Smallholders, builders and market traders carry sacks, tools, crates and loose goods on electric cargo tricycles. They need a tipping cargo bed with a tailgate, to be worked by one person without drawing on the battery. Loose loads must slide out freely. Tall loads need something to lean on and be lashed to. The rider sits just ahead of the bed and needs back support. A helper needs a seat when the vehicle is parked, but the whole load space must be free when nobody sits there.

The bed lives outdoors in rain and mud, and must be mendable with the welding gear of an ordinary village garage. It also carries the rear tail, stop and turn lights.

It bolts to a flat chassis top 400 mm above the road, at four M10 points 564 mm apart across and 860 mm apart lengthwise. The chassis ends 60 mm behind the rear pair. The rider's space begins 270 mm ahead of the front pair.

| Need | Target or limit |
|---|---|
| Volume | 3,000 a year |
| Payload, evenly spread | 300 kg, 1.5 against yield |
| Clear load space | at least 1,200 x 650 x 250 mm |
| Overall size, gate shut | at most 1,700 long, 1,150 mm wide |
| Mass, with all that sits on the chassis | at most 90 kg |
| Tipping angle | at least 35° |
| Hand force to tip | 150 N empty; 400 N with 60 kg evenly spread |
| Hand force on each catch | at most 80 N |
| Road clearance, tipped with gate open | at least 50 mm |
| Load on open gate, middle of its edge | 1,000 N |
| Load on seat | 1,000 N |
| Push or lashing pull on guard and back support | 500 N |
| Lights | 12 V, at most 10 W in all |

---

**What the loads ask**

Places are measured forward from the floor's rear edge. An even 300 kg has its centre at 700 mm. The harshest case is at the tail: 1,000 N on the open gate's edge acts 313 mm behind the floor and tries to tip the bed. The lock must resist that, besides bounce.

**Where the bed turns**

| Pivot ahead of tail | Result | Verdict |
|---|---|---|
| 100 mm | 60 kg needs (353 + 107 N·m)/1.285 m = 358 N even with stronger springs; the pivot hangs 140 mm behind the chassis | loses |
| 300 mm | (235 + 107 N·m)/1.085 m = 315 N; the tipped gate clears the road by about 80 mm | chosen |
| 700 mm | the load balances, but the gate's edge would end about 175 mm below the road | loses |

The pivot stands in line with the rear chassis bolts, seen from the side. At 40° the runners clear the chassis's end by 28 mm.

**Help for the hand**

The moving bed is estimated at 88 kg and presses down with 392 N·m about the pivots. Unaided, that takes 392/1.085 = 361 N at the handle, far over 150 N. Two gas springs of 850 N, about 1.01 kN when pushed in, act on a 141 mm lever: 2 x 1,010 x 0.141 = 285 N·m. That leaves 107 N·m, or 99 N. Springs strong enough for 300 kg would throw the empty bed up, so I size them for the empty one. Two rubber buffers stop it at 40°.

With 1,000 N on the gate, the bed wants to rise: (613 - 107 N·m)/0.86 m = 588 N at the lock. Two 6 mm hooks grip a bar directly below their own shaft, so this pull does not swing them open. The same side handle first frees the hooks, then bears under the front crossmember and lifts the bed. For work underneath, a prop swings up to the left runner.

**A bed on two runners**

The floor is 1.5 mm sheet on a rear sill and five crossmembers at 274 mm pitch. Under 300 kg it sees 0.0029 N/mm² x 274²/10 over 0.375 mm³/mm, or 58 MPa; 87 MPa at 1.5 times. Drawing steel yields from about 140 MPa.

Two 40 x 60 x 2 runners carry the crossmembers. The gate load puts 307 N·m into each at the pivot, and 307,000/6,140 mm³ = 50 MPa. The 60 mm height also leaves 17.5 mm of wall above and below each 25 mm sleeve. A subframe of 50 mm tube carries pivots, springs and front rests.

Aluminium would save much of the mass, but an ordinary garage cannot weld it reliably. I keep steel, so the 90 kg limit stays missed. A 1.2 mm floor would save only 2.6 kg of the 12 kg excess, so before release the buyer must be asked whether 102 kg will do.

**A gate with nothing across the opening**

Chains would hold the open gate easily, but would hang where the load slides out. Instead, the gate swings 110° and lies on two rubber buffers behind the sill. The price is leverage: the buffers sit 120 mm from the hinge and the edge 320 mm, so they take 1,000 x cos 20° x 320/120 = 2.5 kN.

Two sprung latches catch as the gate is pushed shut. Opened to its stop, each spring gives about 68 N at 45 mm from the latch's pin; a thumb 90 mm above the pin feels 34 N plus friction.

**Seat, guard and lights**

A fixed bench would leave only about 1,010 mm of clear length at the rim. The seat therefore folds: upright it stands over the front ledge, and folded rearward it spans the well and lies on both sides. A small gas spring holds it upright.

A 38 mm tube hoop carries the rider's backrest, and side rails brace it 242 mm above its feet. A 500 N pull at the top gives 500 x 400/1,510 = 132 MPa even if one leg takes it all.

Filament lamps would pass 10 W. LEDs need (2 + 0.5 + 1) x 2 = 7 W.

**Pieces and processes at 3,000 a year**

| Pieces | Material | Process | What it asks |
|---|---|---|---|
| Floor, front wall, gate panel | DC01, 1.5 and 1.2 mm | laser blank, brush-deburred, then embossed in a press | 38° flanks, flat margins for welding |
| Side walls, outer skirts | DC01, 1.2 mm | laser, brush deburrer, brake; skirts also rolled | real bend radii |
| Runners, crossmembers, posts, most gate bars | S235 box tube | saw, drill in a jig | stock sections, square cuts |
| Hoop, rails, rims | S235 round tube | tube bender | radius over two diameters |
| Seat frame, gate's bottom bar | S355 box tube | bend; saw | strength in 20 mm depth |
| Hooks, cheeks, latches, keepers | S355, 4 and 6 mm | laser, tumble | rounded corners |
| Lugs (19 a bed), ribs (8) | S235; DC01 | compound dies; ribs then bent | one shape for all places |
| Pivot pins | stainless 303 | turn | hollow, for an M10 clamping bolt |
| Pads | plywood, foam, coated cloth | router, mould, stretch | draft, round edges |
| Lamps | acrylic, ASA | injection mould | draft |

The large sheets pass the brush deburrer before forming, because sharp cut edges could cut a hand. Bed and gate are painted; subframe, guard and seat frame are powder-coated. Gas springs, rubber buffers, weld-on hinges, bronze bushes, LED lights and fasteners are bought.

**Order of assembly**

1. Weld and coat the subframe; fit rests and prop.
2. Weld runners, sleeves and crossmembers, slide in the hook shaft and weld the hooks to it, then weld on floor, walls and skirts. Ream the pivot sleeves in line, paint, and press in the bushes.
3. Set the bed between the cheeks, bolt the pivots and hook in the lock's spring.
4. Lift the bed 3° past its stop, pin the gas springs at full length, and only then screw in the tipping buffers.
5. Fit seat, guard, backrest, lamps, keepers and finally the gate.

**Check against the brief**

| Target | Verdict |
|---|---|
| Volume | processes chosen for 3,000 a year: simple press tools and moulds, and compound dies only for lugs and ribs; welding and painting hours are still to be worked out |
| Payload | floor 87 MPa at 1.5 times; subframe rails estimated at 112 MPa; to be tested |
| Load space | met: 1,260 at the seat strut's lugs (1,285 elsewhere at the rim) x 728 x 297 mm, against 1,200 x 650 x 250 |
| Overall size | met: about 1,540 long, 1,022 mm wide over the lamps; limits 1,700 and 1,150 |
| Chassis fit | met: bolts 564 x 860 mm apart; the bed ends 243 mm ahead of the front bolts, where 270 are free. The backrest's face lies 109 mm behind the rider's space: its reach must be tried with the rider's seat |
| Mass | missed: about 102 kg estimated, against 90; the buyer's answer is open |
| Tipping angle | met: 40°, with 35° asked; how freely damp loads slide over the embossed floor is to be tested |
| Force to tip | about 99 N empty at the handle, 110 N at the hoop; 315 N with 60 kg; to be tested |
| Catches | estimated 65 N to shut a latch, 45 N to open it, 12 N for the bed lock; to be tested |
| Road clearance | met: about 80 mm, 50 needed |
| Open gate | met by calculation: top bar 156 of 235 MPa, bottom bar 177 of 355, buffer arms 63 of 235 |
| Seat | 1,000 N on the middle of the free edge gives 312 of 355 MPa without the board's help; to be tested |
| Guard | hoop 132 MPa; foot strips estimated at 185 MPa; to be tested |
| Lights | met: 12 V, 7 W of at most 10 |
| Rain, mud and mending | the steel can be welded in a garage; posts and lamps drain, but rust life inside tubes and stitched seams isn't shown: their sealing is to be settled, then tested |

**Trade-offs I accept, and what is open before release**

- A full, even 300 kg would take about 1,200 N to tip, so it must be partly unloaded first.
- At a corner of the open gate, nearly the whole load falls on one buffer arm. Arms of 3 mm would reach about 250 MPa, past yield, so they are 6 mm thick: 250 x 3/6 = 125 MPa. The rating still holds only for the middle: before release the stile beside them is to be worked out, and a corner to be tested with 1,000 N.
- Eased down by the hoop, the bed has only its own 107/0.86 = 124 N at the lock to snap its hooks home, and gas springs a tenth too strong would cut this to (392 - 314)/0.86 = 91 N. Left unlocked, it would tip under a load on the gate. A hook spring of 2 N/mm would ask about 170 N, so I use one of 0.3 N/mm. Where the hooks close hardest, it pulls 31 N at 44 mm, the handle's weight adds 1,160 N·mm, and the bar pushes back at an effective 46 mm with friction of 0.2: (31 x 44 + 1,160)/46 = 55 N. The price is a lighter hold: a downward jolt of about 2 g can lift the handle, and then only friction under the bed's pull keeps the hooks shut. Before release the lock must be tried on a slowly lowered bed and on rough road.
- The tipping buffers must come out before a gas spring can be changed.

design.py (build123d, millimetres) builds the pieces and their assembly, and ends with product, the parts list, where each made piece names the folder of its shop programs. Its other words: bodies: what moves as one, the first standing still; joins: how the copies of a body hold; joints: a tree, each at 0 in the pose drawn; stops: copies that meet at the end of a range; loops: pins that close a linkage; springs: their two ends; cables: drawn only; order: each copy with the way it comes from, and how far; show: about six seconds of the product at work; stands: false if it is held, hung or bolted down; mounted: what a wall, door or bench holds; set: formed after fitting; prop: only held or worked on; part_of: the larger machine; seat: steadied by a rider; carries: the load of its use; yearly: how many are made in a year; spec: the ratings, loads, sizes and flows of such a product. Part 1 of 2:

FILE: design.py
"""Tipping cargo bed of an electric tricycle, with drop gate, guard rails and folding seat."""
from math import asin, atan2, cos, degrees, radians, sin, sqrt, tan

from build123d import *


# Body. Places are measured from the middle of the floor's rear edge.
LENGTH, WIDTH, WELL, DEPTH = 1400, 1020, 730, 300
PANEL_T, FLOOR_T, LEDGE_T, STRIP_T, KEEPER_T, PLATE_T = 1.2, 1.5, 2, 3, 4, 6  # gauges
THIN, THICK = 1.5, 2  # tube walls
BAR, SILL_H = 30, 80  # tube of posts, crossmembers and sill
FLOOR_W, POST_X = WELL + 2 * BAR, (WELL + BAR) / 2
FLANGE, BEND_R, SHELF, RIB_FOOT, SKIRT_LIP = 28, 2, 115, 12, 20
RIM_D, CORNER_R = 28, 70
RIM_X, RIM_Y, RIM_Z = (WIDTH - WELL - RIM_D) / 2, (LENGTH - RIM_D) / 2, DEPTH - RIM_D / 2
POST_H, SKIRT_H, LIP_L = DEPTH - RIM_D, 184, 2 * (RIM_Y - CORNER_R - BEND_R)
SKIRT_Z, LEDGE_Z = POST_H - SKIRT_H / 2, DEPTH - PANEL_T
LEDGE_INSET = sqrt((RIM_D / 2) ** 2 - (LEDGE_Z - LEDGE_T - RIM_Z) ** 2)
TREAD_L, TREAD_W, TREAD_H, FLANK = 44, 18, 2.5, 38  # lozenges, and the slope of all embossed flanks
TREAD_X, TREAD_Y, TREAD_COLUMNS, FLOOR_ROWS, WALL_ROWS = 38, 50, 17, 25, 5
OVAL_A, OVAL_B, OVAL_BAND, BADGE_A, BADGE_B = 176, 110, 24, 130, 58  # ring and boss in the floor's middle
FRONT_H = DEPTH - LEDGE_T - BEND_R
BEAM_W, BEAM_H = 40, 25  # under the seat's hinges

# Underframe and tipping gear
CROSS_Y = [BAR / 2 + k * (LENGTH - BAR) / 5 for k in range(6)]
UNDER_Z, SILL_Z = -FLOOR_T - BAR, -FLOOR_T - SILL_H / 2
RUNNER_W, RUNNER_H, RUNNER_X, RUNNER_Y = 40, 60, 230, (LENGTH + BAR) / 2
PIVOT_Y, PIVOT_Z, TIP = 300, UNDER_Z - RUNNER_H / 2, 40  # behind the axle: the load keeps the bed down
PIVOT_D, BUSH_D, BUSH_L, SLEEVE_D, SLEEVE_L, PIVOT_HOLE, PLAY = 16, 18, 17, 25, 47, 10.5, 0.5
FRAME, FRAME_L, REST_GAP, REST_D, REST_H = 50, 960, 40, 40, 30  # each rest is set to its hook in a tapped pad, and locked by a nut
STOP_L, STOP_SHIFT, BUFFER_D, BUFFER_H = 70, 10, 40, 20
FRAME_Z = UNDER_Z - RUNNER_H - REST_GAP - FRAME / 2
FRAME_Y = PIVOT_Y - ((PIVOT_Z - FRAME_Z) * cos(radians(TIP)) - RUNNER_H / 2 - PLATE_T - BUFFER_H) / sin(radians(TIP))
TIE_Y, TIP_STRUT_X, REST_AT = 400, 150, FRAME_L - 30
# Four feet take M10 bolts. The chassis's top lies 400 or more over the road, and ends 240 short of the bed's tail
MOUNT_L, MOUNT_OUT, MOUNT_AT, MOUNT_HOLE = 105, 20, 32, 11
CHEEK_L, CHEEK_R = 70, 20
LUG_W, LUG_REACH, LUG_GAP = 20, 15, PLATE_T + 1

# Bed lock: lifting its handle first swings both hooks off the striker, then raises the bed
SHAFT_D, SHAFT_R, HOOK_Y, HOOK_SWING, HOOK_SLEEVE_L, HOOK_SLEEVE_WALL = 16, 24, 1160, 20, 56, 4
HOOK_X = RUNNER_X - (HOOK_SLEEVE_L + PLATE_T) / 2 - PLAY
HOOK_BACK, HOOK_BITE, HOOK_RAMP, HOOK_TIP, HOOK_HORN = 30, 12, 36, 4, 14
CRANK_X, HANDLE_X, HANDLE_L, GRIP_D, GRIP_BORE, GRIP_L = 300, 500, CROSS_Y[5] - HOOK_Y, 24, 15.5, 90
HANDLE_PATH = [(RUNNER_X + 35, 0), (-CRANK_X, 0), (-CRANK_X, HANDLE_L), (-HANDLE_X, HANDLE_L)]
HANDLE_DROOP = HOOK_SWING - degrees(asin((RUNNER_H - SHAFT_D) / 2 / HANDLE_L))  # lifted, it bears on the front crossmember
SPRING_Z, SPRING_R, SPRING_WIRE = (RUNNER_H + BAR) / 2, 9.1, 1.8

# Service prop: it swings up past square to the tipped runner, and leans on a cleat there
PROP_BAR, PROP_Y, PROP_L, PROP_LEAN = 20, 750, 299, 5
PROP_Z, PROP_SWING = FRAME_Z + FRAME / 2 + LUG_REACH, 90 + TIP + PROP_LEAN
CLEAT_Y = (PIVOT_Y + (PROP_Y - PIVOT_Y) * cos(radians(TIP)) + (PROP_Z - PIVOT_Z) * sin(radians(TIP))
           - PROP_L * sin(radians(PROP_LEAN)) - PROP_BAR / 2 * (1 + cos(radians(PROP_LEAN))))

# Weld-on hinges, and the grips of clevis pins
PIN_D, LEAF_D, LEAF_W, LEAF_GAP, LEAF_REACH, LEAF_FOOT = 8, 16, 26, 1, 12, 6
EYE_D, LEAF_PITCH = PIN_D + PLAY, LEAF_W + LEAF_GAP
END_PLAY, PIN_END, PROP_FORK = 0.8, 4.2, PROP_BAR + 1
HINGE_GRIP, STRUT_GRIP, PROP_GRIP = (w + END_PLAY for w in (2 * LEAF_PITCH + LEAF_W, LUG_GAP + 2 * STRIP_T, PROP_FORK + 2 * STRIP_T))

# Tailgate; heights on it count from its hinge line
GATE_OPEN, GATE_Z, GATE_HINGE_X, GATE_GAP = 110, -9, 208, 5
GATE_H, GATE_T, STILE_H, TOP_BAR, LOW_BAR, VENT_D = 308, 20, 280, 40, 20, 3
PANEL_H = GATE_H - TOP_BAR - LOW_BAR
FIELD_W, FIELD_L, FIELD_H, FIELD_R, FIELD_ANGLE, FIELD_END = 540, 156, 20, 34, 74, 116  # the panel's raised field
GATE_IN = LEAF_REACH - GATE_GAP
GATE_OUT = GATE_IN - GATE_T
PAD_D, PAD_H, PAD_STEM, PAD_Z = 14, 8, 6, 275  # rubber domes, which keep the shut gate pressed against its latches
BUFFER_X, BUFFER_Z, ARM_X = 372, 120, 345  # the open gate lies on two buffers on a bumper bar
BUMPER_Y = GATE_OUT - BUFFER_H - BAR / 2

# Slam latches and their keepers; heights count from the latch's pin
LATCH_Z, LATCH_SWING, LATCH_PLAY = 216, 15, 1
NOSE_LOW, NOSE_L, SHANK_LOW, SHANK_HIGH, THUMB_H, THUMB_W = 1, 18, 10, 22, 100, 20
LATCH_HEEL, LATCH_TAIL, TANG_R, TANG_W, TANG_HOLE = 18, 13, 47, 5, 11  # outside the gate
COIL_D, COIL_WIRE, COIL_Z = 15, 1.5, -45
KEEPER_W, KEEPER_LOW, KEEPER_HIGH, KEEPER_SCREWS, KEEPER_Z = 36, -53, 51, (-17, -41), GATE_Z + LATCH_Z
KEEPER_SLOT, STILE_SLOT, POST_SLOT = (14, 8, 42), (LUG_GAP, -4, 36), (16, -5, 44)  # width, from, to
RIVNUT_D, RIVNUT_HEAD, RIVNUT_L = 7, 9, 11  # countersunk rivet nuts M5 in the posts

# Guard; heights count from the top of its foot strips
RAIL_D, RAIL_R, RAIL_X, STAY_D = 38, 80, 458, 22
FOOT_W, FOOT_LAND, FOOT_Z = 30, 3.5, LEDGE_Z + STRIP_T
HOOP_Y, HOOP_H, SHOULDER_H, CROWN_X, CROSSBAR_H = 1270, 642, 452, 298, 370
RAIL_H, RAIL_FOOT_Y, RAIL_LEAN, STAY_Y = 242, 100, 24, 970
BOLT_Y, WASHER_T = (160, 1010, 1220), 2
STRAP_W, STRAP_X, SCREW_PITCH = 40, 201, 116
BACK_LOW, BACK_HIGH = CROSSBAR_H + STAY_D / 2, HOOP_H - RAIL_D / 2
BACK_MID = (BACK_LOW + BACK_HIGH) / 2
HOOP_PATH = [(-RAIL_X, 0), (-RAIL_X, SHOULDER_H), (-CROWN_X, HOOP_H), (CROWN_X, HOOP_H), (RAIL_X, SHOULDER_H), (RAIL_X, 0)]
RAIL_RUN = HOOP_Y - RAIL_FOOT_Y
RAIL_EAR, RAIL_SUNK, RAIL_SLOPE = 8, 13, tan(radians(RAIL_LEAN))
RAIL_PATH = [(RAIL_EAR, 0), (RAIL_RUN - RAIL_H * RAIL_SLOPE, 0), (RAIL_RUN + RAIL_SUNK * RAIL_SLOPE, RAIL_H + RAIL_SUNK)]
RIM_PATH = [(0, -RIM_Y), (RIM_X, -RIM_Y), (RIM_X, RIM_Y), (0, RIM_Y)]

# Seat and upholstery
SEAT_W, SEAT_H, SEAT_BAR, SEAT_R, SEAT_Y, SEAT_FOLD = 850, 285, 20, 60, 1309, 90
SEAT_X, SEAT_TOP = (SEAT_W - SEAT_BAR) / 2, SEAT_H - SEAT_BAR / 2
SEAT_PATH = [(-SEAT_X, 0), (-SEAT_X, SEAT_TOP), (SEAT_X, SEAT_TOP), (SEAT_X, 0)]
CLOTH_T, BOARD_T, FOAM_T, FOAM_R, WRAP = 1, 12, 36, 15, 18
HEEL_X, HEEL_L, HEEL_TOE = WELL / 2 + 10, 58, 14  # the upright seat stands on two heels
TNUT_D, TNUT_FLANGE, TNUT_SINK = 8, 20, 1.5
M5_HOLE, M5_HEAD, M6_HOLE, M8_HOLE = 5.5, 11.2, 6.6, 9

# Rear lamps
LAMP_W, LAMP_H, LAMP_OUT, LAMP_R, LAMP_CORNER, LAMP_EDGE, LAMP_WALL, DRAFT = 134, 178, 15, 50, 12, 5, 2.5, 2
BULB_D, BULB_HOLE, BULB_PITCH, LAMP_SCREWS, LAMP_HOLE, DRAIN_W, DRAIN_H = 16, 22, 60, 130, 4.8, 8, 2
AMBER_W, AMBER_H, AMBER_T, AMBER_X, AMBER_LAP = 30, 130, 2, 18, 4  # the indicator's lens, on the rear face
BAFFLE_X, BAFFLE_T, LED_ANGLE, LED_W, LED_L, LED_T, LEAD_HOLE, LEAD_WAY = -28, 2, -34, 10, 100, 3, 6, 14
CONNECTOR_D, CONNECTOR_X = 20, 50

SIDES = (-1, 1)
ALONG_X, ALONG_Y, FACING_REAR = Rot(0, 90, 0), Rot(-90, 0, 0), Rot(90, 0, 0)
FACING_FRONT, OVER, ON_EDGE = Rot(0, 0, 180) * FACING_REAR, Rot(180, 0, 0), ALONG_X * Rot(0, 0, 90)
BASE = (Align.CENTER, Align.CENTER, Align.MIN)
TOP = (Align.CENTER, Align.CENTER, Align.MAX)
BED = Pos(0, 0, PLATE_T + FRAME / 2 - FRAME_Z)
PIVOT = BED * Pos(0, PIVOT_Y, PIVOT_Z)
HOOK = BED * Pos(0, HOOK_Y, PIVOT_Z)
PROP = BED * Pos(-RUNNER_X, PROP_Y, PROP_Z)
SILL = BED * Pos(0, -LEAF_REACH, GATE_Z)
GATE = SILL * Rot(GATE_OPEN, 0, 0)
SEAT = BED * Pos(0, SEAT_Y, DEPTH + LEAF_REACH)
GUARD = BED * Pos(0, 0, FOOT_Z)

# Holes, and the centres of the hook spring's loops
LAMP_SEAT = Pos(RIM_X - CORNER_R, CORNER_R - RIM_Y) * Rot(0, 0, 45) * FACING_REAR
AMBER = Rot(0, -45, 0) * Pos(AMBER_X, 0, CORNER_R + LAMP_OUT)
LED = Rot(0, LED_ANGLE, 0) * Pos(0, 0, CORNER_R + LAMP_WALL)
SKIRT_HOLES = [*[(LAMP_SEAT * Pos(0, s * pitch / 2, CORNER_R), d) for pitch, d in ((BULB_PITCH, BULB_HOLE), (LAMP_SCREWS, LAMP_HOLE)) for s in SIDES],
               (LAMP_SEAT * Rot(0, LED_ANGLE, 0) * Pos(0, 0, CORNER_R), LEAD_WAY)]
DRAIN_HOLES = [(Plane.YZ, M6_HOLE - POST_H / 2, M6_HOLE)]
POST_LATCH, STILE_Z = KEEPER_Z - POST_H / 2, LEAF_REACH + STILE_H / 2
STILE_HOLES = [(1, PAD_Z - STILE_Z, PAD_STEM), (-1, LATCH_Z + COIL_Z - STILE_Z, TANG_HOLE)]  # in the inner and the outer wall
RUNNER_HOLES = [(Plane.YZ, y - RUNNER_Y, SLEEVE_D) for y in (PIVOT_Y, HOOK_Y)]
BUMPER_HOLES = [(Plane.XZ, s * BUFFER_X, M8_HOLE) for s in SIDES]
PROP_HOLES = [(Plane.YZ, (PROP_BAR / 2 - PROP_L) / 2, EYE_D)]
STRAP_HOLES = [(Plane.XZ, s * SCREW_PITCH / 2, M6_HOLE) for s in SIDES]
PAD_SCREWS = [(s * STRAP_X, t * SCREW_PITCH / 2) for s in SIDES for t in SIDES]
SPRING_FROM, LUG_LOOP = (EYE_D / 2 + sqrt((SPRING_R - SPRING_WIRE / 2) ** 2 - (t / 2) ** 2) for t in (PLATE_T, STRIP_T))
SPRING_LUG = HANDLE_L - BAR / 2 - LUG_REACH
SPRING_TO = SPRING_LUG - LUG_LOOP

# Clevises: a pin's place, with +y pointing at the face that carries its two lugs
TIP_LOWS = [BED * Pos(s * TIP_STRUT_X, TIE_Y + FRAME / 2 + LUG_REACH, FRAME_Z - 10) * OVER for s in SIDES]
TIP_HIGHS = [BED * Pos(s * TIP_STRUT_X, CROSS_Y[3], UNDER_Z - LUG_REACH) * FACING_REAR for s in SIDES]
SEAT_LOW = BED * Pos(0, LENGTH - SHELF - LUG_REACH, FRONT_H - LUG_W / 2)
SEAT_HIGH = SEAT * Pos(0, -LEAF_REACH - LUG_REACH, LEAF_REACH + SEAT_TOP)
LATCHES = [GATE * Pos(s * POST_X, GATE_OUT - LUG_REACH, LATCH_Z) for s in SIDES]
CLEVISES = [*TIP_LOWS, SEAT_HIGH, *TIP_HIGHS, SEAT_LOW, *LATCHES]


def span(low, high, hinge, angle):
    """A strut's length between its eyes when the hinge has turned by angle."""
    return ((hinge * Rot(angle, 0, 0) * hinge.inverse() * high).position - low.position).length


TIP_SHUT, TIP_LONG = (span(TIP_LOWS[0], TIP_HIGHS[0], PIVOT, a) for a in (0, TIP))
SEAT_LONG, SEAT_SHUT = (span(SEAT_LOW, SEAT_HIGH, SEAT, a) for a in (0, SEAT_FOLD))
# Gas springs as (tube's diameter, its length, rod's diameter, extended length); none reaches the end of its stroke
TIP_STRUT, SEAT_STRUT, GLAND = (22, 290, 10, 540), (19, 170, 8, 325), 12


# Shapes that several pieces share
def box_section(w, h, wall):
    with BuildSketch() as section:
        RectangleRounded(w, h, 2 * wall)
        RectangleRounded(w - 2 * wall, h - 2 * wall, wall, mode=Mode.SUBTRACT)
    return section.sketch


def ring(d, wall):
    with BuildSketch() as section:
        Circle(d / 2)
        Circle(d / 2 - wall, mode=Mode.SUBTRACT)
    return section.sketch


def prism(section, length, holes=()):
    """A section along z about its middle, with cross holes as (plane, z, diameter)."""
    with BuildPart() as piece:
        extrude(section, length / 2, both=True)
        for plane, z, d in holes:
            with Locations(Pos(0, 0, z) * plane.location):
                Hole(d / 2)
    return piece.part


def stack(*steps, bore=0):
    """Round steps along z as (diameter, from, to)."""
    with BuildPart() as piece:
        for d, low, high in steps:
            with Locations((0, 0, low)):
                Cylinder(d / 2, high - low, align=BASE)
        if bore:
            Hole(bore / 2)
    return piece.part


def bent(section, points, radius):
    with BuildPart() as tube:
        with BuildLine() as path:
            FilletPolyline(*points, radius=radius)
        with BuildSketch(Plane(points[0], x_dir=(0, 0, 1), z_dir=Vector(points[1]) - Vector(points[0]))):
            add(section)
        sweep(path=path.wire())
    return tube.part


def notched(tube, *places):
    """Fish mouths that sit on the rail tube."""
    with BuildPart() as piece:
        add(tube)
        with Locations(*places):
            Cylinder(RAIL_D / 2, 2 * RAIL_D, rotation=(90, 0, 0), mode=Mode.SUBTRACT)
    return piece.part


def slot_at(z, width, low, high):
    """A slot along a tube, in its middle plane."""
    with BuildSketch(Plane.XZ) as slot:
        with Locations((0, z + (low + high) / 2)):
            SlotOverall(high - low, width, rotation=90)
    return slot.sketch


def side_plan(inset, start):
    """A side box from above, inset from the rim's centre line."""
    with BuildSketch() as plan:
        RectangleRounded(2 * (RIM_X - inset), 2 * (RIM_Y - inset), CORNER_R - inset)
        split(bisect_by=Plane.YZ.offset(start))
    return plan.sketch


def leg_slot(depth, t, gap):
    """Round the rail's leaning leg, in a sheet that lies depth below the foot strip's top."""
    with BuildSketch() as slot:
        with Locations((0, -(depth + t / 2) * RAIL_SLOPE)):
            SlotOverall(RAIL_D / cos(radians(RAIL_LEAN)) + t * RAIL_SLOPE + 2 * gap, RAIL_D + 2 * gap, rotation=90)
    return slot.sketch


def tread(rows, inset, keep=lambda x, y: True):
    """Staggered lozenges; inset shrinks a relief for the sheet's underside."""
    radius = (TREAD_L ** 2 + TREAD_W ** 2) / (4 * TREAD_W)
    with BuildPart() as lozenge:
        with BuildSketch():
            for s, mode in zip(SIDES, (Mode.ADD, Mode.INTERSECT)):
                with Locations(Pos(s * (radius - TREAD_W / 2), 0) * Rot(0, 0, 90)):
                    Circle(radius - inset, mode=mode)
        extrude(amount=TREAD_H, taper=90 - FLANK)
    spots = [((k - (TREAD_COLUMNS - 1 - row % 2) / 2) * TREAD_X, (row - (rows - 1) / 2) * TREAD_Y)
             for row in range(rows) for k in range(TREAD_COLUMNS - row % 2)]
    return [Pos(x, y) * lozenge.solid() for x, y in spots if keep(x, y)]


def wall_relief(inset):
    return tread(WALL_ROWS, inset)


def floor_relief(inset):
    with BuildPart() as oval:
        for a, b, way, mode in ((OVAL_A, OVAL_B, 1, Mode.ADD), (OVAL_A - OVAL_BAND, OVAL_B - OVAL_BAND, -1, Mode.SUBTRACT),
                                (BADGE_A, BADGE_B, 1, Mode.ADD)):
            for z in (0, TREAD_H):
                less = way * (inset + z / tan(radians(FLANK)))
                with BuildSketch(Plane.XY.offset(z)):
                    Ellipse(a - less, b - less)
            loft(mode=mode)
    return [*oval.solids(), *tread(FLOOR_ROWS, inset, lambda x, y: (x / (OVAL_A + 20)) ** 2 + (y / (OVAL_B + 32)) ** 2 > 1)]


def gate_relief(inset):
    """A bevelled wedge that fades out toward the top bar."""
    run = FIELD_H / tan(radians(FLANK))
    with BuildPart() as field:
        for z, less in ((0, inset), (FIELD_H, inset + run)):
            with BuildSketch(Plane((0, FIELD_END, z))):
                Trapezoid(FIELD_W + 2 * FIELD_L / tan(radians(FIELD_ANGLE)), 2 * FIELD_L, FIELD_ANGLE, rotation=180)
                offset(amount=-FIELD_R, kind=Kind.INTERSECTION)
                offset(amount=FIELD_R - less)
        loft(ruled=True)
        split(bisect_by=Plane((0, FIELD_END, 0), z_dir=(0, 1 - FIELD_H, run - FIELD_L)))
    return field.solids()


def underside(relief, t):
    return [Pos(0, 0, -t) * bump for bump in relief(t * tan(radians(FLANK / 2)))]


def embossed(w, h, t, relief):
    """A sheet closed by its rim and by two skins that carry the relief."""
    outline = Rectangle(w, h)
    faces = [Face.extrude(edge, (0, 0, -t)) for edge in outline.edges()]
    for flat, bumps in ((outline, relief(0)), (Pos(0, 0, -t) * outline, underside(relief, t))):
        sides = [bump.faces().sort_by(Axis.Z) for bump in bumps]
        faces += [*(flat - [side[0] for side in sides]).faces(), *[face for side in sides for face in side[1:]]]
    with BuildPart() as panel:
        add(Solid(Shell(faces)))
    return panel.part


# Body
def make_floor():
    return embossed(FLOOR_W, LENGTH, FLOOR_T, floor_relief)


def make_front_wall():
    return embossed(WELL - 2 * PANEL_T, FRONT_H, FLOOR_T, wall_relief)


def wall_outline():
    """The upper corners are round, and close the rim's ends."""
    with BuildSketch() as outline:
        for w, h in ((LENGTH, RIM_Z), (2 * RIM_Y, FRONT_H)):
            Rectangle(w, h, align=(Align.CENTER, Align.MIN))
        with Locations(*[(s * RIM_Y, RIM_Z) for s in SIDES]):
            Circle(RIM_D / 2)
    return outline.sketch


def make_side_wall():
    with BuildPart() as wall:
        with BuildSketch(Plane.XZ) as section:
            Polygon((0, 0), (0, LEDGE_Z), (FLANGE, LEDGE_Z), (FLANGE, DEPTH), (-PANEL_T, DEPTH), (-PANEL_T, 0), align=None)
            fillet(section.vertices().sort_by_distance((0, LEDGE_Z))[0], BEND_R)
            fillet(section.vertices().sort_by_distance((-PANEL_T, DEPTH))[0], BEND_R + PANEL_T)
        extrude(amount=LENGTH / 2 - RIM_D, both=True)
        extrude(Plane.YZ * wall_outline(), -PANEL_T)
    return wall.part


def make_front_ledge():
    with BuildSketch() as channel:
        RectangleRounded(2 * FLANGE, SHELF, BEND_R + LEDGE_T)
        RectangleRounded(2 * (FLANGE - LEDGE_T), SHELF - 2 * LEDGE_T, BEND_R, mode=Mode.SUBTRACT)
        split(bisect_by=Plane.YZ, keep=Keep.BOTTOM)
    return prism(channel.sketch, WELL - 2 * PANEL_T)


def make_front_beam():
    return prism(box_section(BEAM_H, BEAM_W, THIN), WELL - 2 * PANEL_T)


def make_side_ledge():
    with BuildSketch() as plan:
        add(side_plan(LEDGE_INSET, BEND_R))
        with Locations(*[(RAIL_X - WELL / 2, y - LENGTH / 2) for y in BOLT_Y]):
            Circle(M8_HOLE / 2, mode=Mode.SUBTRACT)
        with Locations((RAIL_X - WELL / 2, RAIL_FOOT_Y - LENGTH / 2)):
            add(leg_slot(STRIP_T, LEDGE_T, 0.5), mode=Mode.SUBTRACT)
    return prism(plan.sketch, LEDGE_T)


def make_rim():
    return bent(ring(RIM_D, THIN), RIM_PATH, CORNER_R)

def make_right_skirt():  # outer face, its turned-in lip and front corner
    knee = BEND_R + PANEL_T
    with BuildPart() as skirt:
        with BuildSketch():
            add(side_plan(0, BAR))
            add(side_plan(PANEL_T, 0), mode=Mode.SUBTRACT)
        extrude(amount=SKIRT_H / 2, both=True)
        with BuildSketch(Pos(RIM_X - SKIRT_LIP, 0, -SKIRT_H / 2) * Plane.XZ.location) as lip:
            Polygon((SKIRT_LIP, knee), (SKIRT_LIP - PANEL_T, knee), (SKIRT_LIP - PANEL_T, -BEND_R), (0, -BEND_R), (0, -knee), (SKIRT_LIP, -knee), align=None)
            fillet(lip.vertices().sort_by_distance((SKIRT_LIP - PANEL_T, -BEND_R))[0], BEND_R)
            fillet(lip.vertices().sort_by_distance((SKIRT_LIP, -knee))[0], knee)
        extrude(amount=LIP_L / 2, both=True)
        for place, d in SKIRT_HOLES:
            with Locations(place):
                Cylinder(d / 2, 10, mode=Mode.SUBTRACT)
    return skirt.part

def make_left_skirt():
    return mirror(make_right_skirt(), Plane.XY)


def make_post():  # the latch's nose enters it behind the keeper
    with BuildPart() as post:
        add(make_front_post())
        extrude(slot_at(POST_LATCH, *POST_SLOT), BAR / 2, mode=Mode.SUBTRACT)
        with Locations(*[Pos(0, -BAR / 2, POST_LATCH + z) * FACING_REAR for z in KEEPER_SCREWS]):
            CounterSinkHole(RIVNUT_D / 2, RIVNUT_HEAD / 2, 2 * THIN, counter_sink_angle=90)
    return post.part


def make_front_post():
    return prism(box_section(BAR, BAR, THIN), POST_H, DRAIN_HOLES)


def rib_outline(foot):
    top, low, out = LEDGE_Z - LEDGE_T, POST_H - SKIRT_H - BEND_R, RIM_X - PANEL_T
    with BuildSketch() as rib:
        Polygon((0, foot), (FLANGE, foot), (FLANGE, RIB_FOOT), (out - SKIRT_LIP, low), (out, low), (out, POST_H - 8),
                (out - 20, POST_H + 8), (out - 20, top), (0, top), align=None)
        fillet(rib.vertices().sort_by(Axis.Y)[2:], 3)
        with Locations((CONNECTOR_X, SKIRT_Z)):
            Circle(CONNECTOR_D / 2, mode=Mode.SUBTRACT)
    return rib.sketch


def make_rib():
    knee = BEND_R + PANEL_T
    with BuildPart() as rib:
        extrude(rib_outline(knee), PANEL_T)
        revolve(rib.faces().sort_by(Axis.Y)[0], Axis((0, knee, knee), (-1, 0, 0)), 90)
        extrude(rib.faces().sort_by(Axis.Z)[-1], RIB_FOOT)
    return rib.part


# Underframe and tipping gear
def make_crossmember():
    return prism(box_section(BAR, BAR, THIN), FLOOR_W)


def make_sill():
    return prism(box_section(SILL_H, BAR, THICK), FLOOR_W)


def make_runner():  # its tail drains under the sill
    return prism(box_section(RUNNER_W, RUNNER_H, THICK), LENGTH - BAR, RUNNER_HOLES)


def make_pivot_sleeve():
    return prism(ring(SLEEVE_D, (SLEEVE_D - BUSH_D) / 2), SLEEVE_L)


def make_frame_rail():
    """The tail slopes like the tipped runner."""
    with BuildPart() as rail:
        extrude(box_section(FRAME, FRAME, THICK), FRAME_L, both=True)
        split(bisect_by=Plane((0, 0, 0), z_dir=(0, 1, tan(radians(TIP)))))
        with Locations(Pos(0, 0, REST_AT) * FACING_REAR):
            Hole(M8_HOLE / 2)
    return rail.part


def make_frame_foot():
    with BuildSketch() as foot:
        RectangleRounded(MOUNT_L, FRAME, PLATE_T)
        with Locations((MOUNT_AT, 0)):
            Circle(MOUNT_HOLE / 2, mode=Mode.SUBTRACT)
    return prism(foot.sketch, PLATE_T)


def make_tipping_stop():  # tapped M8 for its buffer
    return prism(Rectangle(FRAME, PLATE_T), STOP_L, [(Plane.XZ, -STOP_SHIFT, 8)])


def make_rest_pad():  # tapped M8; it takes the rest's load to the rail's side walls
    return prism(RectangleRounded(FRAME, REST_D, THICK), PLATE_T, [(Plane.XY, 0, 8)])


def make_frame_tie():
    return prism(box_section(FRAME, FRAME, THICK), 2 * RUNNER_X - FRAME)


def make_cheek():
    low, shoulder = FRAME_Z - PIVOT_Z - FRAME / 4, Vector(CHEEK_R, 0).rotate(Axis.Z, 30)
    with BuildSketch() as cheek:
        Polygon((-CHEEK_R, low), (CHEEK_L, low), (CHEEK_L, low + REST_H), shoulder, (-CHEEK_R, 0), align=None)
        fillet(cheek.vertices().sort_by(Axis.Y)[:3], PLATE_T)
        Circle(CHEEK_R)
        Circle(PIVOT_HOLE / 2, mode=Mode.SUBTRACT)
    return prism(cheek.sketch, PLATE_T)


def make_pivot_pin():  # hollow: a bolt clamps it between the cheeks, and the bushes turn on it
    return stack((PIVOT_D - 0.05, -FRAME / 2, FRAME / 2), bore=PIVOT_HOLE)


def make_lug():
    with BuildSketch() as lug:
        Rectangle(LUG_W, LUG_REACH, align=(Align.CENTER, Align.MIN))
        Circle(LUG_W / 2)
        Circle(EYE_D / 2, mode=Mode.SUBTRACT)
    return prism(lug.sketch, STRIP_T)


def make_striker():
    return prism(Circle(SHAFT_D / 2), 2 * RUNNER_X + FRAME - 4 * THICK)


def make_hook_sleeve():
    return prism(ring(SLEEVE_D, HOOK_SLEEVE_WALL), HOOK_SLEEVE_L)


def make_hook_shaft():
    return bent(Circle(SHAFT_D / 2), HANDLE_PATH, SHAFT_R)


def make_bed_hook():
    """The nose has a ramp for the striker, the narrow ear takes the spring and clears its coils, and the horn stops under a crossmember."""
    nose, throat, horn = FRAME_Z + FRAME / 2 - PIVOT_Z, SHAFT_D / 2 + 2, CROSS_Y[4] - HOOK_Y - HOOK_HORN / 2
    under, ear = RUNNER_H / 2, SPRING_Z + LUG_W / 2
    with BuildSketch() as hook:
        Polygon((horn, under), (horn, under - HOOK_HORN), (throat, nose + 2 * SHAFT_D), (throat, nose), (-HOOK_BITE, nose),
                (-HOOK_BITE, nose - HOOK_TIP), (HOOK_BITE, nose - HOOK_RAMP), (HOOK_BACK, nose - HOOK_RAMP), (HOOK_BACK, -HOOK_BACK),
                (LUG_W / 2, under), (LUG_W / 2, ear), (-LUG_W / 2, ear), (-LUG_W / 2, under), align=None)
        fillet(hook.vertices().group_by(Axis.X)[-1] + hook.vertices().group_by(Axis.Y)[-1], PLATE_T)
        Circle(SHAFT_D / 2 + 0.1, mode=Mode.SUBTRACT)
        with Locations((0, SPRING_Z)):
            Circle(EYE_D / 2, mode=Mode.SUBTRACT)
    return prism(hook.sketch, PLATE_T)


def make_prop():
    return prism(box_section(PROP_BAR, PROP_BAR, THIN), PROP_L + PROP_BAR / 2, PROP_HOLES)


def make_prop_cleat():
    return prism(box_section(PROP_BAR, PROP_BAR, THIN), RUNNER_W)


# Tailgate
def make_gate_panel():
    return embossed(WELL, PANEL_H, PANEL_T, gate_relief)


def make_gate_stile():
    with BuildPart() as stile:
        extrude(box_section(BAR, GATE_T, THIN), STILE_H / 2, both=True)
        extrude(slot_at(LATCH_Z - STILE_Z, *STILE_SLOT), GATE_T / 2, both=True, mode=Mode.SUBTRACT)
        for wall, z, d in STILE_HOLES:
            with Locations(Plane((0, wall * GATE_T / 2, z), z_dir=(0, wall, 0))):
                Hole(d / 2, 2 * THIN)
    return stile.part


def make_gate_top_bar():
    return prism(box_section(TOP_BAR, GATE_T, THIN), WELL)


def make_gate_bottom_bar():
    return prism(box_section(LOW_BAR, GATE_T, THICK), WELL)


def end_cap(w):
    with BuildSketch() as cap:
        RectangleRounded(w - 2 * THIN - PLAY / 2, GATE_T - 2 * THIN - PLAY / 2, THIN)
        Circle(VENT_D / 2, mode=Mode.SUBTRACT)
    return prism(cap.sketch, LEDGE_T)


def make_stile_cap():
    return end_cap(BAR)


def make_top_bar_cap():
    return end_cap(TOP_BAR)


def make_gate_latch():
    """The nose rides over the keeper's edge and drops behind it, above the pin, so that the load draws it shut.
    The thumb lever and the heel stop on the stile; a curved tang on the tail carries the spring."""
    catch, notch = LUG_REACH + GATE_T + GATE_GAP + LATCH_PLAY, LEAF_REACH + STILE_H - LATCH_Z + 2
    heel = (LUG_REACH - LATCH_HEEL * sin(radians(LATCH_SWING))) / cos(radians(LATCH_SWING))
    back, low, high = -LATCH_TAIL - 12, COIL_Z - 12, COIL_Z + 12
    with BuildSketch() as latch:
        Polygon((catch, SHANK_LOW), (catch, NOSE_LOW), (catch + 2, NOSE_LOW), (catch + NOSE_L, NOSE_L), (catch + NOSE_L, SHANK_HIGH),
                (LUG_REACH, SHANK_HIGH), (LUG_REACH, notch), (LUG_REACH + THUMB_W / 2, notch), (LUG_REACH + THUMB_W / 2, THUMB_H),
                (LUG_REACH - THUMB_W / 2, THUMB_H), (back, high), (back, low), (-LATCH_TAIL, low), (-LATCH_TAIL, high),
                (heel, -LATCH_HEEL), (heel, SHANK_LOW), align=None)
        fillet(latch.vertices().group_by(Axis.Y)[-1] + latch.vertices().group_by(Axis.X)[0], 8)
        SlotArc(Edge.make_circle(TANG_R, start_angle=250, end_angle=290), TANG_W)
        Circle(EYE_D / 2, mode=Mode.SUBTRACT)
    return prism(latch.sketch, PLATE_T)


def make_keeper():
    width, low, high = KEEPER_SLOT
    with BuildPart() as keeper:
        with BuildSketch():
            with Locations((0, (KEEPER_LOW + KEEPER_HIGH) / 2)):
                RectangleRounded(KEEPER_W, KEEPER_HIGH - KEEPER_LOW, KEEPER_W / 3)
            with Locations((0, (low + high) / 2)):
                RectangleRounded(width, high - low, KEEPER_T / 2, mode=Mode.SUBTRACT)
        extrude(amount=KEEPER_T)
        with Locations(*[(0, z, KEEPER_T) for z in KEEPER_SCREWS]):
            CounterSinkHole(M5_HOLE / 2, M5_HEAD / 2, counter_sink_angle=90)
    return keeper.part


def make_bumper():
    return prism(box_section(BAR, BAR, THIN), FLOOR_W, BUMPER_HOLES)


def make_buffer_arm():  # a web from the sill's whole height to the bumper, below the open gate
    flat, top, low = BAR / 2 - 2 * THIN, -FLOOR_T - 2 * THICK, -FLOOR_T - SILL_H + 2 * THICK
    ends = [Vector(-LEAF_REACH, GATE_Z) + Vector(BUMPER_Y - s * flat, BUFFER_Z - BAR / 2).rotate(Axis.Z, GATE_OPEN) for s in SIDES]
    with BuildSketch() as web:
        Polygon((0, low), (0, top), (-LEAF_REACH / 2, top), (-LEAF_REACH, top - GATE_T - PLATE_T), *ends, align=None)
    return prism(web.sketch, PLATE_T)


# Guard
def make_hoop():
    return bent(ring(RAIL_D, THIN), HOOP_PATH, RAIL_R)


def make_side_rail():
    return notched(bent(ring(RAIL_D, THIN), RAIL_PATH, RAIL_R), (0, 0))


def make_crossbar():
    return notched(prism(ring(STAY_D, THIN), 2 * RAIL_X), (0, 0, -RAIL_X), (0, 0, RAIL_X))


def make_rail_post():
    return notched(prism(ring(STAY_D, THIN), RAIL_H), (0, 0, RAIL_H / 2))


def make_foot_strip():
    with BuildSketch() as strip:
        Rectangle(FOOT_W, RAIL_RUN, align=(Align.CENTER, Align.MIN))
        add(leg_slot(0, STRIP_T, FOOT_LAND))
        with Locations((0, RAIL_RUN)):
            Circle(RAIL_D / 2 + FOOT_LAND)
        add(leg_slot(0, STRIP_T, 0.1), mode=Mode.SUBTRACT)
        with Locations(*[(0, y - RAIL_FOOT_Y) for y in (*BOLT_Y, STAY_Y, HOOP_Y)]):  # bolts, and vents of the tubes
            Circle(M8_HOLE / 2, mode=Mode.SUBTRACT)
    return prism(strip.sketch, STRIP_T)


def make_back_strap():
    return prism(Rectangle(STRAP_W, STRIP_T), BACK_HIGH - BACK_LOW, STRAP_HOLES)


# Seat and backrest
def make_seat_frame():
    return bent(box_section(SEAT_BAR, SEAT_BAR, THIN), SEAT_PATH, SEAT_R)


def make_seat_bar():
    return prism(box_section(SEAT_BAR, SEAT_BAR, THICK), SEAT_W - 2 * SEAT_BAR)


def make_seat_strap():
    return prism(Rectangle(STRAP_W, STRIP_T), SEAT_H - 2 * SEAT_BAR, STRAP_HOLES)


def make_seat_heel():
    rear = 1 - LEAF_REACH
    with BuildSketch() as heel:
        Polygon((rear, LEAF_REACH), (rear, -LEAF_REACH / 2), (HEEL_L - HEEL_TOE, -LEAF_REACH), (HEEL_L, -LEAF_REACH), (HEEL_L, LEAF_REACH), align=None)
        fillet(heel.vertices(), PLATE_T / 2)
    return prism(heel.sketch, PLATE_T)


def seat_plan(inset):
    with BuildSketch() as plan:
        Rectangle(SEAT_W - 2 * inset, SEAT_H - 2 * inset)
        fillet(plan.vertices().group_by(Axis.Y)[-1], SEAT_R + SEAT_BAR / 2 - inset)
        fillet(plan.vertices().group_by(Axis.Y)[0], WRAP + 4 - inset)
    return plan.sketch


def back_plan(inset):
    """The hoop's opening above the crossbar, less a gap of 1."""
    low = BACK_LOW - RAIL_D / 2
    with BuildSketch() as plan:
        Polygon(*[(-x, max(z, low) - BACK_MID) for x, z in HOOP_PATH], align=None)
        offset(amount=-RAIL_D / 2 - 1 - inset, kind=Kind.INTERSECTION)
        fillet(plan.vertices().sort_by(Axis.Y)[2:], RAIL_R - RAIL_D / 2 - 1 - inset)
        fillet(plan.vertices().group_by(Axis.Y)[0], WRAP + 4 - inset)
    return plan.sketch


def board(plan):
    with BuildPart() as piece:
        extrude(plan(CLOTH_T), -BOARD_T)
        with Locations(*PAD_SCREWS):
            CounterBoreHole(TNUT_D / 2, TNUT_FLANGE / 2, TNUT_SINK)
    return piece.part


def cushion(plan, inset):
    with BuildPart() as piece:
        extrude(plan(inset), FOAM_T + CLOTH_T - inset, taper=DRAFT)
        fillet(piece.edges().group_by(Axis.Z)[-1], FOAM_R + CLOTH_T - inset)
    return piece.part


def cover(plan):
    """Coated cloth, pulled over the foam and round the board's edge."""
    with BuildPart() as piece:
        add(cushion(plan, 0))
        extrude(plan(0), -BOARD_T - CLOTH_T)
        add(cushion(plan, CLOTH_T), mode=Mode.SUBTRACT)
        extrude(plan(CLOTH_T), -BOARD_T, mode=Mode.SUBTRACT)
        extrude(plan(WRAP), -BOARD_T - CLOTH_T, mode=Mode.SUBTRACT)
    return piece.part


def lining(plan):
    with BuildSketch() as cloth:
        add(plan(WRAP))
        with Locations(*PAD_SCREWS):
            Circle(TNUT_D / 2, mode=Mode.SUBTRACT)
    return prism(cloth.sketch, CLOTH_T)


def make_seat_board():
    return board(seat_plan)


def make_seat_foam():
    return cushion(seat_plan, CLOTH_T)


def make_seat_cover():
    return cover(seat_plan)


def make_seat_lining():
    return lining(seat_plan)


def make_back_board():
    return board(back_plan)


def make_back_foam():
    return cushion(back_plan, CLOTH_T)


def make_back_cover():
    return cover(back_plan)


def make_back_lining():
    return lining(back_plan)


# Rear lamps: z points out of the skirt's corner, from its centre
def corner(out, radius):
    """All that lies within a rounded corner which stands out from the skirt."""
    apex = (CORNER_R + out) * sqrt(2)
    with BuildPart() as block:
        with BuildSketch(Plane.XZ) as section:
            Polygon((-apex, 0), (apex, 0), (0, apex), align=None)
            fillet(section.vertices().sort_by(Axis.Y)[-1], radius)
        extrude(amount=LAMP_H, both=True)
    return block.part


def lamp_body(inset):
    with BuildPart() as body:
        with BuildSketch():
            RectangleRounded(LAMP_W - 2 * inset, LAMP_H - 2 * inset, LAMP_CORNER - inset)
        extrude(amount=1.5 * CORNER_R, taper=DRAFT)
        add(corner(LAMP_OUT - inset, LAMP_R - inset), mode=Mode.INTERSECT)
        fillet(body.edges().filter_by(lambda edge: edge.bounding_box().min.Z > 1), LAMP_EDGE - inset)
    return body.part


def screw_wells(wall):
    with BuildPart() as wells:
        with BuildSketch(Plane.XY.offset(CORNER_R + 2 * LAMP_WALL - 2 * wall)):
            with GridLocations(0, LAMP_SCREWS, 1, 2):
                Circle(5 + wall)
        extrude(amount=2.5 * LAMP_OUT, taper=-DRAFT)
    return wells.part


def lens_room():
    """The room for the lights; notches in the rim drain and vent it, either way up."""
    with BuildPart() as room:
        with GridLocations(0, LAMP_H, 1, 2):
            Box(DRAIN_W, 2 * DRAIN_W, CORNER_R + LAMP_WALL + DRAIN_H, align=BASE)
        add(lamp_body(0), mode=Mode.INTERSECT)
        add(lamp_body(LAMP_WALL))
        add(screw_wells(2), mode=Mode.SUBTRACT)
    return room.part


def make_lamp_lens():
    window = AMBER.position
    with BuildPart() as lens:
        add(lamp_body(0))
        add(lens_room(), mode=Mode.SUBTRACT)
        add([screw_wells(0), corner(LAMP_WALL, CORNER_R + LAMP_WALL)], mode=Mode.SUBTRACT)
        with BuildSketch(Plane((window.X, 0, window.Z - LAMP_OUT))):
            RectangleRounded((AMBER_W - 2 * AMBER_LAP) / sqrt(2) - 1, AMBER_H - 2 * AMBER_LAP - 1, LAMP_WALL)
        extrude(amount=2 * LAMP_OUT, taper=-DRAFT, mode=Mode.SUBTRACT)
        with GridLocations(0, LAMP_SCREWS, 1, 2):
            Hole(LAMP_HOLE / 2)
    return lens.part


def make_amber_lens():
    with BuildPart() as lens:
        with BuildSketch():
            RectangleRounded(AMBER_W, AMBER_H, LAMP_EDGE)
        extrude(amount=AMBER_T, taper=DRAFT)
        fillet(lens.edges().group_by(Axis.Z)[-1], AMBER_T / 2)
    return lens.part


def make_lamp_housing():  # a baffle parts the indicator from the tail and stop lights
    with BuildPart() as baffle:
        with BuildSketch(Plane((BAFFLE_X, 0, CORNER_R - LAMP_OUT / 2))):
            Rectangle(BAFFLE_T, LAMP_H)
        extrude(amount=2 * LAMP_OUT, taper=0.6)
        add(lamp_body(LAMP_WALL + PLAY), mode=Mode.INTERSECT)
    with BuildPart() as housing:
        add(lamp_body(0))
        add(corner(LAMP_WALL, CORNER_R + LAMP_WALL), mode=Mode.INTERSECT)
        add(baffle.part)
        add(corner(0, CORNER_R), mode=Mode.SUBTRACT)
        with GridLocations(0, LAMP_SCREWS, 1, 2):
            Hole(LAMP_HOLE / 2)
        with GridLocations(0, BULB_PITCH, 1, 2):
            Hole(BULB_D / 2)
        with Locations((LED.position.X, 0)):
            Hole(LEAD_HOLE / 2)
    return housing.part

# Bought parts
def make_round_screw(d, length, head, high, key):
    with BuildPart() as screw:
        add(stack((d, -length, 0), (head, 0, high)))
        fillet(screw.edges().sort_by(Axis.Z)[-1], head / 4)
        with BuildSketch(Plane.XY.offset(high)):
            RegularPolygon(key / 2, 6, major_radius=False)
        extrude(amount=-2, mode=Mode.SUBTRACT)
    return screw.part


def make_bolt(d, length, flats, high):
    with BuildPart() as bolt:
        with BuildSketch():
            RegularPolygon(flats / 2, 6, major_radius=False)
        extrude(amount=high)
        Cylinder(d / 2, length, align=TOP)
    return bolt.part


def make_keeper_screw():
    with BuildPart() as screw:
        Cone(2.5, M5_HEAD / 2, M5_HEAD / 2 - 2.5, align=TOP)
        Cylinder(2.5, 16, align=TOP)
        with BuildSketch():
            RegularPolygon(1.5, 6, major_radius=False)
        extrude(amount=-2, mode=Mode.SUBTRACT)
    return screw.part


def make_rivet_nut():  # as set: it bulges behind the tube's wall
    with BuildPart() as nut:
        add(stack((RIVNUT_D, -RIVNUT_L, 0), (RIVNUT_HEAD, -THIN - 1, -THIN)))
        Cone(RIVNUT_D / 2, RIVNUT_HEAD / 2, (RIVNUT_HEAD - RIVNUT_D) / 2, align=TOP)
        Hole(2.5)
    return nut.part

def make_hinge_leaf():
    with BuildSketch() as leaf:
        Circle(LEAF_D / 2)
        Polygon(*[(s * x, y) for s in SIDES for x, y in ((LEAF_FOOT / 2, LEAF_REACH), (LEAF_FOOT, LEAF_FOOT - 1))[::-s]], align=None)
        Circle(EYE_D / 2, mode=Mode.SUBTRACT)
    return prism(leaf.sketch, LEAF_W)


def make_clevis_pin(grip):  # groove for a DIN 6799 clip, size 7
    with BuildPart() as pin:
        add(stack((1.5 * PIN_D, -3, 0), (PIN_D, 0, grip), (7, grip, grip + 0.95), (PIN_D, grip + 0.95, grip + PIN_END)))
        chamfer(pin.edges().sort_by(Axis.Z)[-1], 0.75)
    return pin.part


def make_nut(d, flats, high, overall):
    with BuildPart() as nut:
        with BuildSketch():
            RegularPolygon(flats / 2, 6, major_radius=False)
        extrude(amount=high)
        Cylinder(0.45 * flats, overall, align=BASE)
        Hole(d / 2)
    return nut.part


def make_clip(groove, outside, t):
    with BuildSketch() as clip:
        add(ring(outside, (outside - groove) / 2))
        Rectangle(outside, 0.85 * groove, align=(Align.MIN, Align.CENTER), mode=Mode.SUBTRACT)
    return extrude(clip.sketch, t)


def make_plug(w, h, wall):
    with BuildPart() as plug:
        with BuildSketch():
            RectangleRounded(w, h, 2 * wall)
        extrude(amount=2.5)
        extrude(box_section(w - 2 * wall - 3, h - 2 * wall - 3, wall), -12)
        with BuildSketch(*[Plane.XY.offset(z) for z in (-4, -8, -12)]):  # ribs as they sit, bent back; free they are 1 larger
            add(box_section(w - 2 * wall + 0.06, h - 2 * wall + 0.06, wall + 0.5))
        extrude(amount=1)
    return plug.part


def make_gate_pad():
    with BuildPart() as pad:
        add(stack((PAD_D, 0, PAD_H - PAD_D / 2), (PAD_STEM, -THIN, 0), (PAD_STEM + 1, -THIN - 2, -THIN)))
        with Locations((0, 0, PAD_H)):
            Sphere(PAD_D / 2, arc_size1=0, align=TOP)
    return pad.part


def make_grip():
    with BuildPart() as grip:
        add(stack((GRIP_D, -3, GRIP_L)))
        Cylinder(GRIP_BORE / 2, GRIP_L, align=BASE, mode=Mode.SUBTRACT)
    return grip.part


def make_indicator():  # as it is stuck on the housing's curve
    with BuildPart() as strip:
        with BuildSketch(Plane.XZ):
            with Locations((0, -CORNER_R - LAMP_WALL)):
                add(ring(2 * (CORNER_R + LAMP_WALL + LED_T), LED_T))
            Rectangle(LED_W, LED_W, mode=Mode.INTERSECT)
        extrude(amount=LED_L / 2, both=True)
    return strip.part


def strut_eye():
    with BuildPart() as eye:
        with BuildSketch(Plane.YZ):
            Circle(PIN_D)
            Rectangle(5, 2 * PIN_D + 2, align=(Align.CENTER, Align.MIN))
            Circle(PIN_D / 2 + 0.1, mode=Mode.SUBTRACT)
        extrude(amount=PLATE_T / 2, both=True)
    return eye.part


def make_strut_tube(d, length, rod_d, extended):
    with BuildPart() as tube:
        add([strut_eye(), stack((d, 2 * PIN_D, length))])
        add(stack((d - 3, 3 * PIN_D, length - GLAND), (rod_d + 0.1, length - GLAND, length)), mode=Mode.SUBTRACT)
    return tube.part


def make_strut_rod(d, length, rod_d, extended):
    piston = extended - length + GLAND
    with BuildPart() as rod:
        add([strut_eye(), stack((rod_d, 2 * PIN_D, piston), (d - 3.2, piston, piston + 8))])
    return rod.part


def make_hook_spring():
    loops = SPRING_TO - SPRING_FROM
    with BuildPart() as spring:
        add(stack((2 * SPRING_R + SPRING_WIRE, SPRING_R - 5, loops - SPRING_R + 5), bore=2 * SPRING_R - SPRING_WIRE))
        with Locations((0, 0, 0), (0, 0, loops)):
            Torus(SPRING_R, SPRING_WIRE / 2, rotation=(90, 0, 0))
    return spring.part


def aimed(a, b):
    """At the pin a, with z toward the pin b."""
    way = b.position - a.position
    return Pos(a.position) * Rot(degrees(atan2(-way.Y, way.Z)), 0, 0)


def side_box(s, z):
    """The middle of a side wall at height z; pieces are turned over for the left side."""
    return BED * Pos(s * WELL / 2, LENGTH / 2, z) * Rot(0, 90 - 90 * s, 0)


HINGES = [*[SILL * Pos(s * GATE_HINGE_X, 0) for s in SIDES], *[SEAT * Pos(s * STRAP_X, 0) * ALONG_Y for s in SIDES]]
KEEPERS = [BED * Pos(s * POST_X, 0, KEEPER_Z) * FACING_REAR for s in SIDES]
KEEPER_BOLTS = [keeper * Pos(0, z) for keeper in KEEPERS for z in KEEPER_SCREWS]
LAMPS = [side_box(s, SKIRT_Z) * LAMP_SEAT for s in SIDES]
LAMP_BOLTS = [lamp * Pos(0, t * LAMP_SCREWS / 2, CORNER_R) for lamp in LAMPS for t in SIDES]
TAIL_BULBS, STOP_BULBS = ([lamp * Pos(0, s * t * BULB_PITCH / 2, CORNER_R + LAMP_WALL) for lamp, s in zip(LAMPS, SIDES)] for t in SIDES)
CONNECTORS = [BED * Pos(s * (WELL / 2 + CONNECTOR_X), CROSS_Y[1] - PANEL_T / 2, SKIRT_Z) * FACING_REAR for s in SIDES]
SEAT_FACE = SEAT * Pos(0, SEAT_BAR - LEAF_REACH, LEAF_REACH + SEAT_H / 2)
SEAT_PAD = SEAT_FACE * FACING_FRONT * Pos(0, 0, CLOTH_T + BOARD_T)
BACK_PAD = GUARD * Pos(0, HOOP_Y + STRIP_T / 2, BACK_MID) * FACING_FRONT * Pos(0, 0, CLOTH_T + BOARD_T)
TNUTS = [pad * Pos(x, y) for pad in (SEAT_PAD, BACK_PAD) for x, y in PAD_SCREWS]
BOLTS = [GUARD * Pos(s * RAIL_X, y) for s in SIDES for y in BOLT_Y]
PIVOTS = [PIVOT * Pos(s * RUNNER_X, 0) * Rot(0, 90 * s, 0) for s in SIDES]
TAILS = [BED * Pos(s * RUNNER_X, FRAME_Y, FRAME_Z) for s in SIDES]
STOPS = [tail * Rot(TIP, 0, 0) * Pos(0, 0, PLATE_T / 2) for tail in TAILS]
RESTS = [tail * Pos(0, REST_AT, FRAME / 2) for tail in TAILS]
BUMPER = GATE * Pos(0, BUMPER_Y, BUFFER_Z)
BUFFERS = [BUMPER * Pos(s * BUFFER_X, BAR / 2) * ALONG_Y for s in SIDES]
HANDLE = HOOK * Rot(-HANDLE_DROOP, 0, 0)
SPRING = HOOK * Pos(-HOOK_X, 0, SPRING_Z)
COILS = [latch * Pos(0, -LATCH_TAIL, COIL_Z) * ALONG_Y for latch in LATCHES]

if __name__ == "__main__":
    leaf, lug, clip, plug = make_hinge_leaf(), make_lug(), make_clip(7, 14, 0.9), make_plug(BAR, BAR, THIN)
    crossmember, rib, pin = make_crossmember(), make_rib(), make_clevis_pin(STRUT_GRIP)
    m4_nut, m8_nut = make_nut(4, 7, 3.2, 5), make_nut(8, 13, 6.8, 9.2)
    bush = stack((BUSH_D + 0.05, 1 - BUSH_L, 0), (24, 0, 1), bore=PIVOT_D + 0.05)
    buffer = stack((8, -23, 0), (BUFFER_D, 0, BUFFER_H))
    bulb = stack((BULB_D, -18, 0), (BULB_D + 2, -LAMP_WALL - 2.5, -LAMP_WALL - 0.5), (20, 0, 2), (10, 2, 18))
    lugs = [place * Pos(s * (LUG_GAP + STRIP_T) / 2, 0) * ALONG_X for place in CLEVISES for s in SIDES]
    gate_mid = GATE * Pos(0, GATE_IN - GATE_T / 2, LEAF_REACH)
    seat_mid = SEAT * Pos(0, SEAT_BAR / 2 - LEAF_REACH, LEAF_REACH)
    assembly = Compound(children=[
        *[p * ALONG_Y * make_frame_rail() for p in TAILS],  # Frame rail
        *[BED * Pos(s * (RUNNER_X + MOUNT_OUT), y, FRAME_Z - (FRAME + PLATE_T) / 2) * Rot(0, 0, 90 - 90 * s) * make_frame_foot()
          for s in SIDES for y in (PIVOT_Y, HOOK_Y)],  # Frame foot
        *[p * ALONG_Y * make_tipping_stop() for p in STOPS],  # Tipping stop
        BED * Pos(0, TIE_Y, FRAME_Z) * ALONG_X * make_frame_tie(),  # Frame tie-1
        BED * Pos(0, HOOK_Y, FRAME_Z + (FRAME + SHAFT_D) / 2) * ALONG_X * make_striker(),  # Striker-1
        *[PIVOT * Pos(s * RUNNER_X + t * (FRAME + PLATE_T) / 2, 0) * ON_EDGE * make_cheek() for s in SIDES for t in SIDES],  # Cheek
        *[p * lug for p in lugs[:6]],  # Lug
        *[PROP * Pos(s * (PROP_FORK + STRIP_T) / 2, 0) * ALONG_Y * ALONG_X * lug for s in SIDES],  # Lug
        *[p * lug for p in lugs[6:]],  # Bed lug
        SPRING * Pos(0, SPRING_LUG) * ALONG_X * lug,  # Bed lug-11
        *[p * Pos(0, FRAME_L) * ALONG_Y * make_plug(FRAME, FRAME, THICK) for p in TAILS],  # Rail plug
        *[p * Pos(0, 0, REST_GAP - REST_H) * stack((8, -23, 0), (REST_D, 0, REST_H)) for p in RESTS],  # Bed rest
        *[p * Pos(0, 0, PLATE_T / 2) * make_rest_pad() for p in RESTS],  # Rest pad
        *[p * Pos(0, 0, -THICK) * OVER * m8_nut for p in RESTS],  # Rest nut
        PROP * Pos(0, (PROP_L - PROP_BAR / 2) / 2) * ALONG_Y * make_prop(),  # Prop-1
        PROP * Pos(-PROP_FORK / 2 - STRIP_T, 0) * ALONG_X * make_clevis_pin(PROP_GRIP),  # Prop pin-1
        PROP * Pos(PROP_GRIP - PROP_FORK / 2 - STRIP_T, 0) * ALONG_X * Rot(0, 0, 180) * clip,  # Prop clip-1
        PROP * Pos(0, PROP_L - PROP_BAR, -LUG_REACH) * OVER * Cone(5, 6, 5, align=TOP),  # Prop rest-1
        BED * Pos(-RUNNER_X, CLEAT_Y, UNDER_Z - RUNNER_H - PROP_BAR / 2) * ALONG_X * make_prop_cleat(),  # Prop cleat-1
        *[HOOK * Pos(s * RUNNER_X, 0) * ALONG_X * make_hook_sleeve() for s in SIDES],  # Hook sleeve
        *[HOOK * Pos(s * HOOK_X, 0) * ON_EDGE * make_bed_hook() for s in SIDES],  # Bed hook
        HANDLE * make_hook_shaft(),  # Hook shaft-1
        HANDLE * Pos(-HANDLE_X, HANDLE_L) * ALONG_X * make_grip(),  # Grip-1
        SPRING * Pos(0, SPRING_FROM) * ALONG_Y * make_hook_spring(),  # Hook spring-1
        *[p * make_pivot_pin() for p in PIVOTS],  # Pivot pin
        *[p * Pos(0, 0, FRAME / 2 + PLATE_T) * make_bolt(10, 80, 16, 6.4) for p in PIVOTS],  # Pivot bolt
        *[p * OVER * Pos(0, 0, FRAME / 2 + PLATE_T) * make_nut(10, 16, 8.4, 11.4) for p in PIVOTS],  # Pivot nut
        *[p * make_pivot_sleeve() for p in PIVOTS],  # Pivot sleeve
        *[p * end * Pos(0, 0, SLEEVE_L / 2) * bush for p, s in zip(PIVOTS, SIDES) for end in (OVER, Pos())[::s]],  # Pivot bush
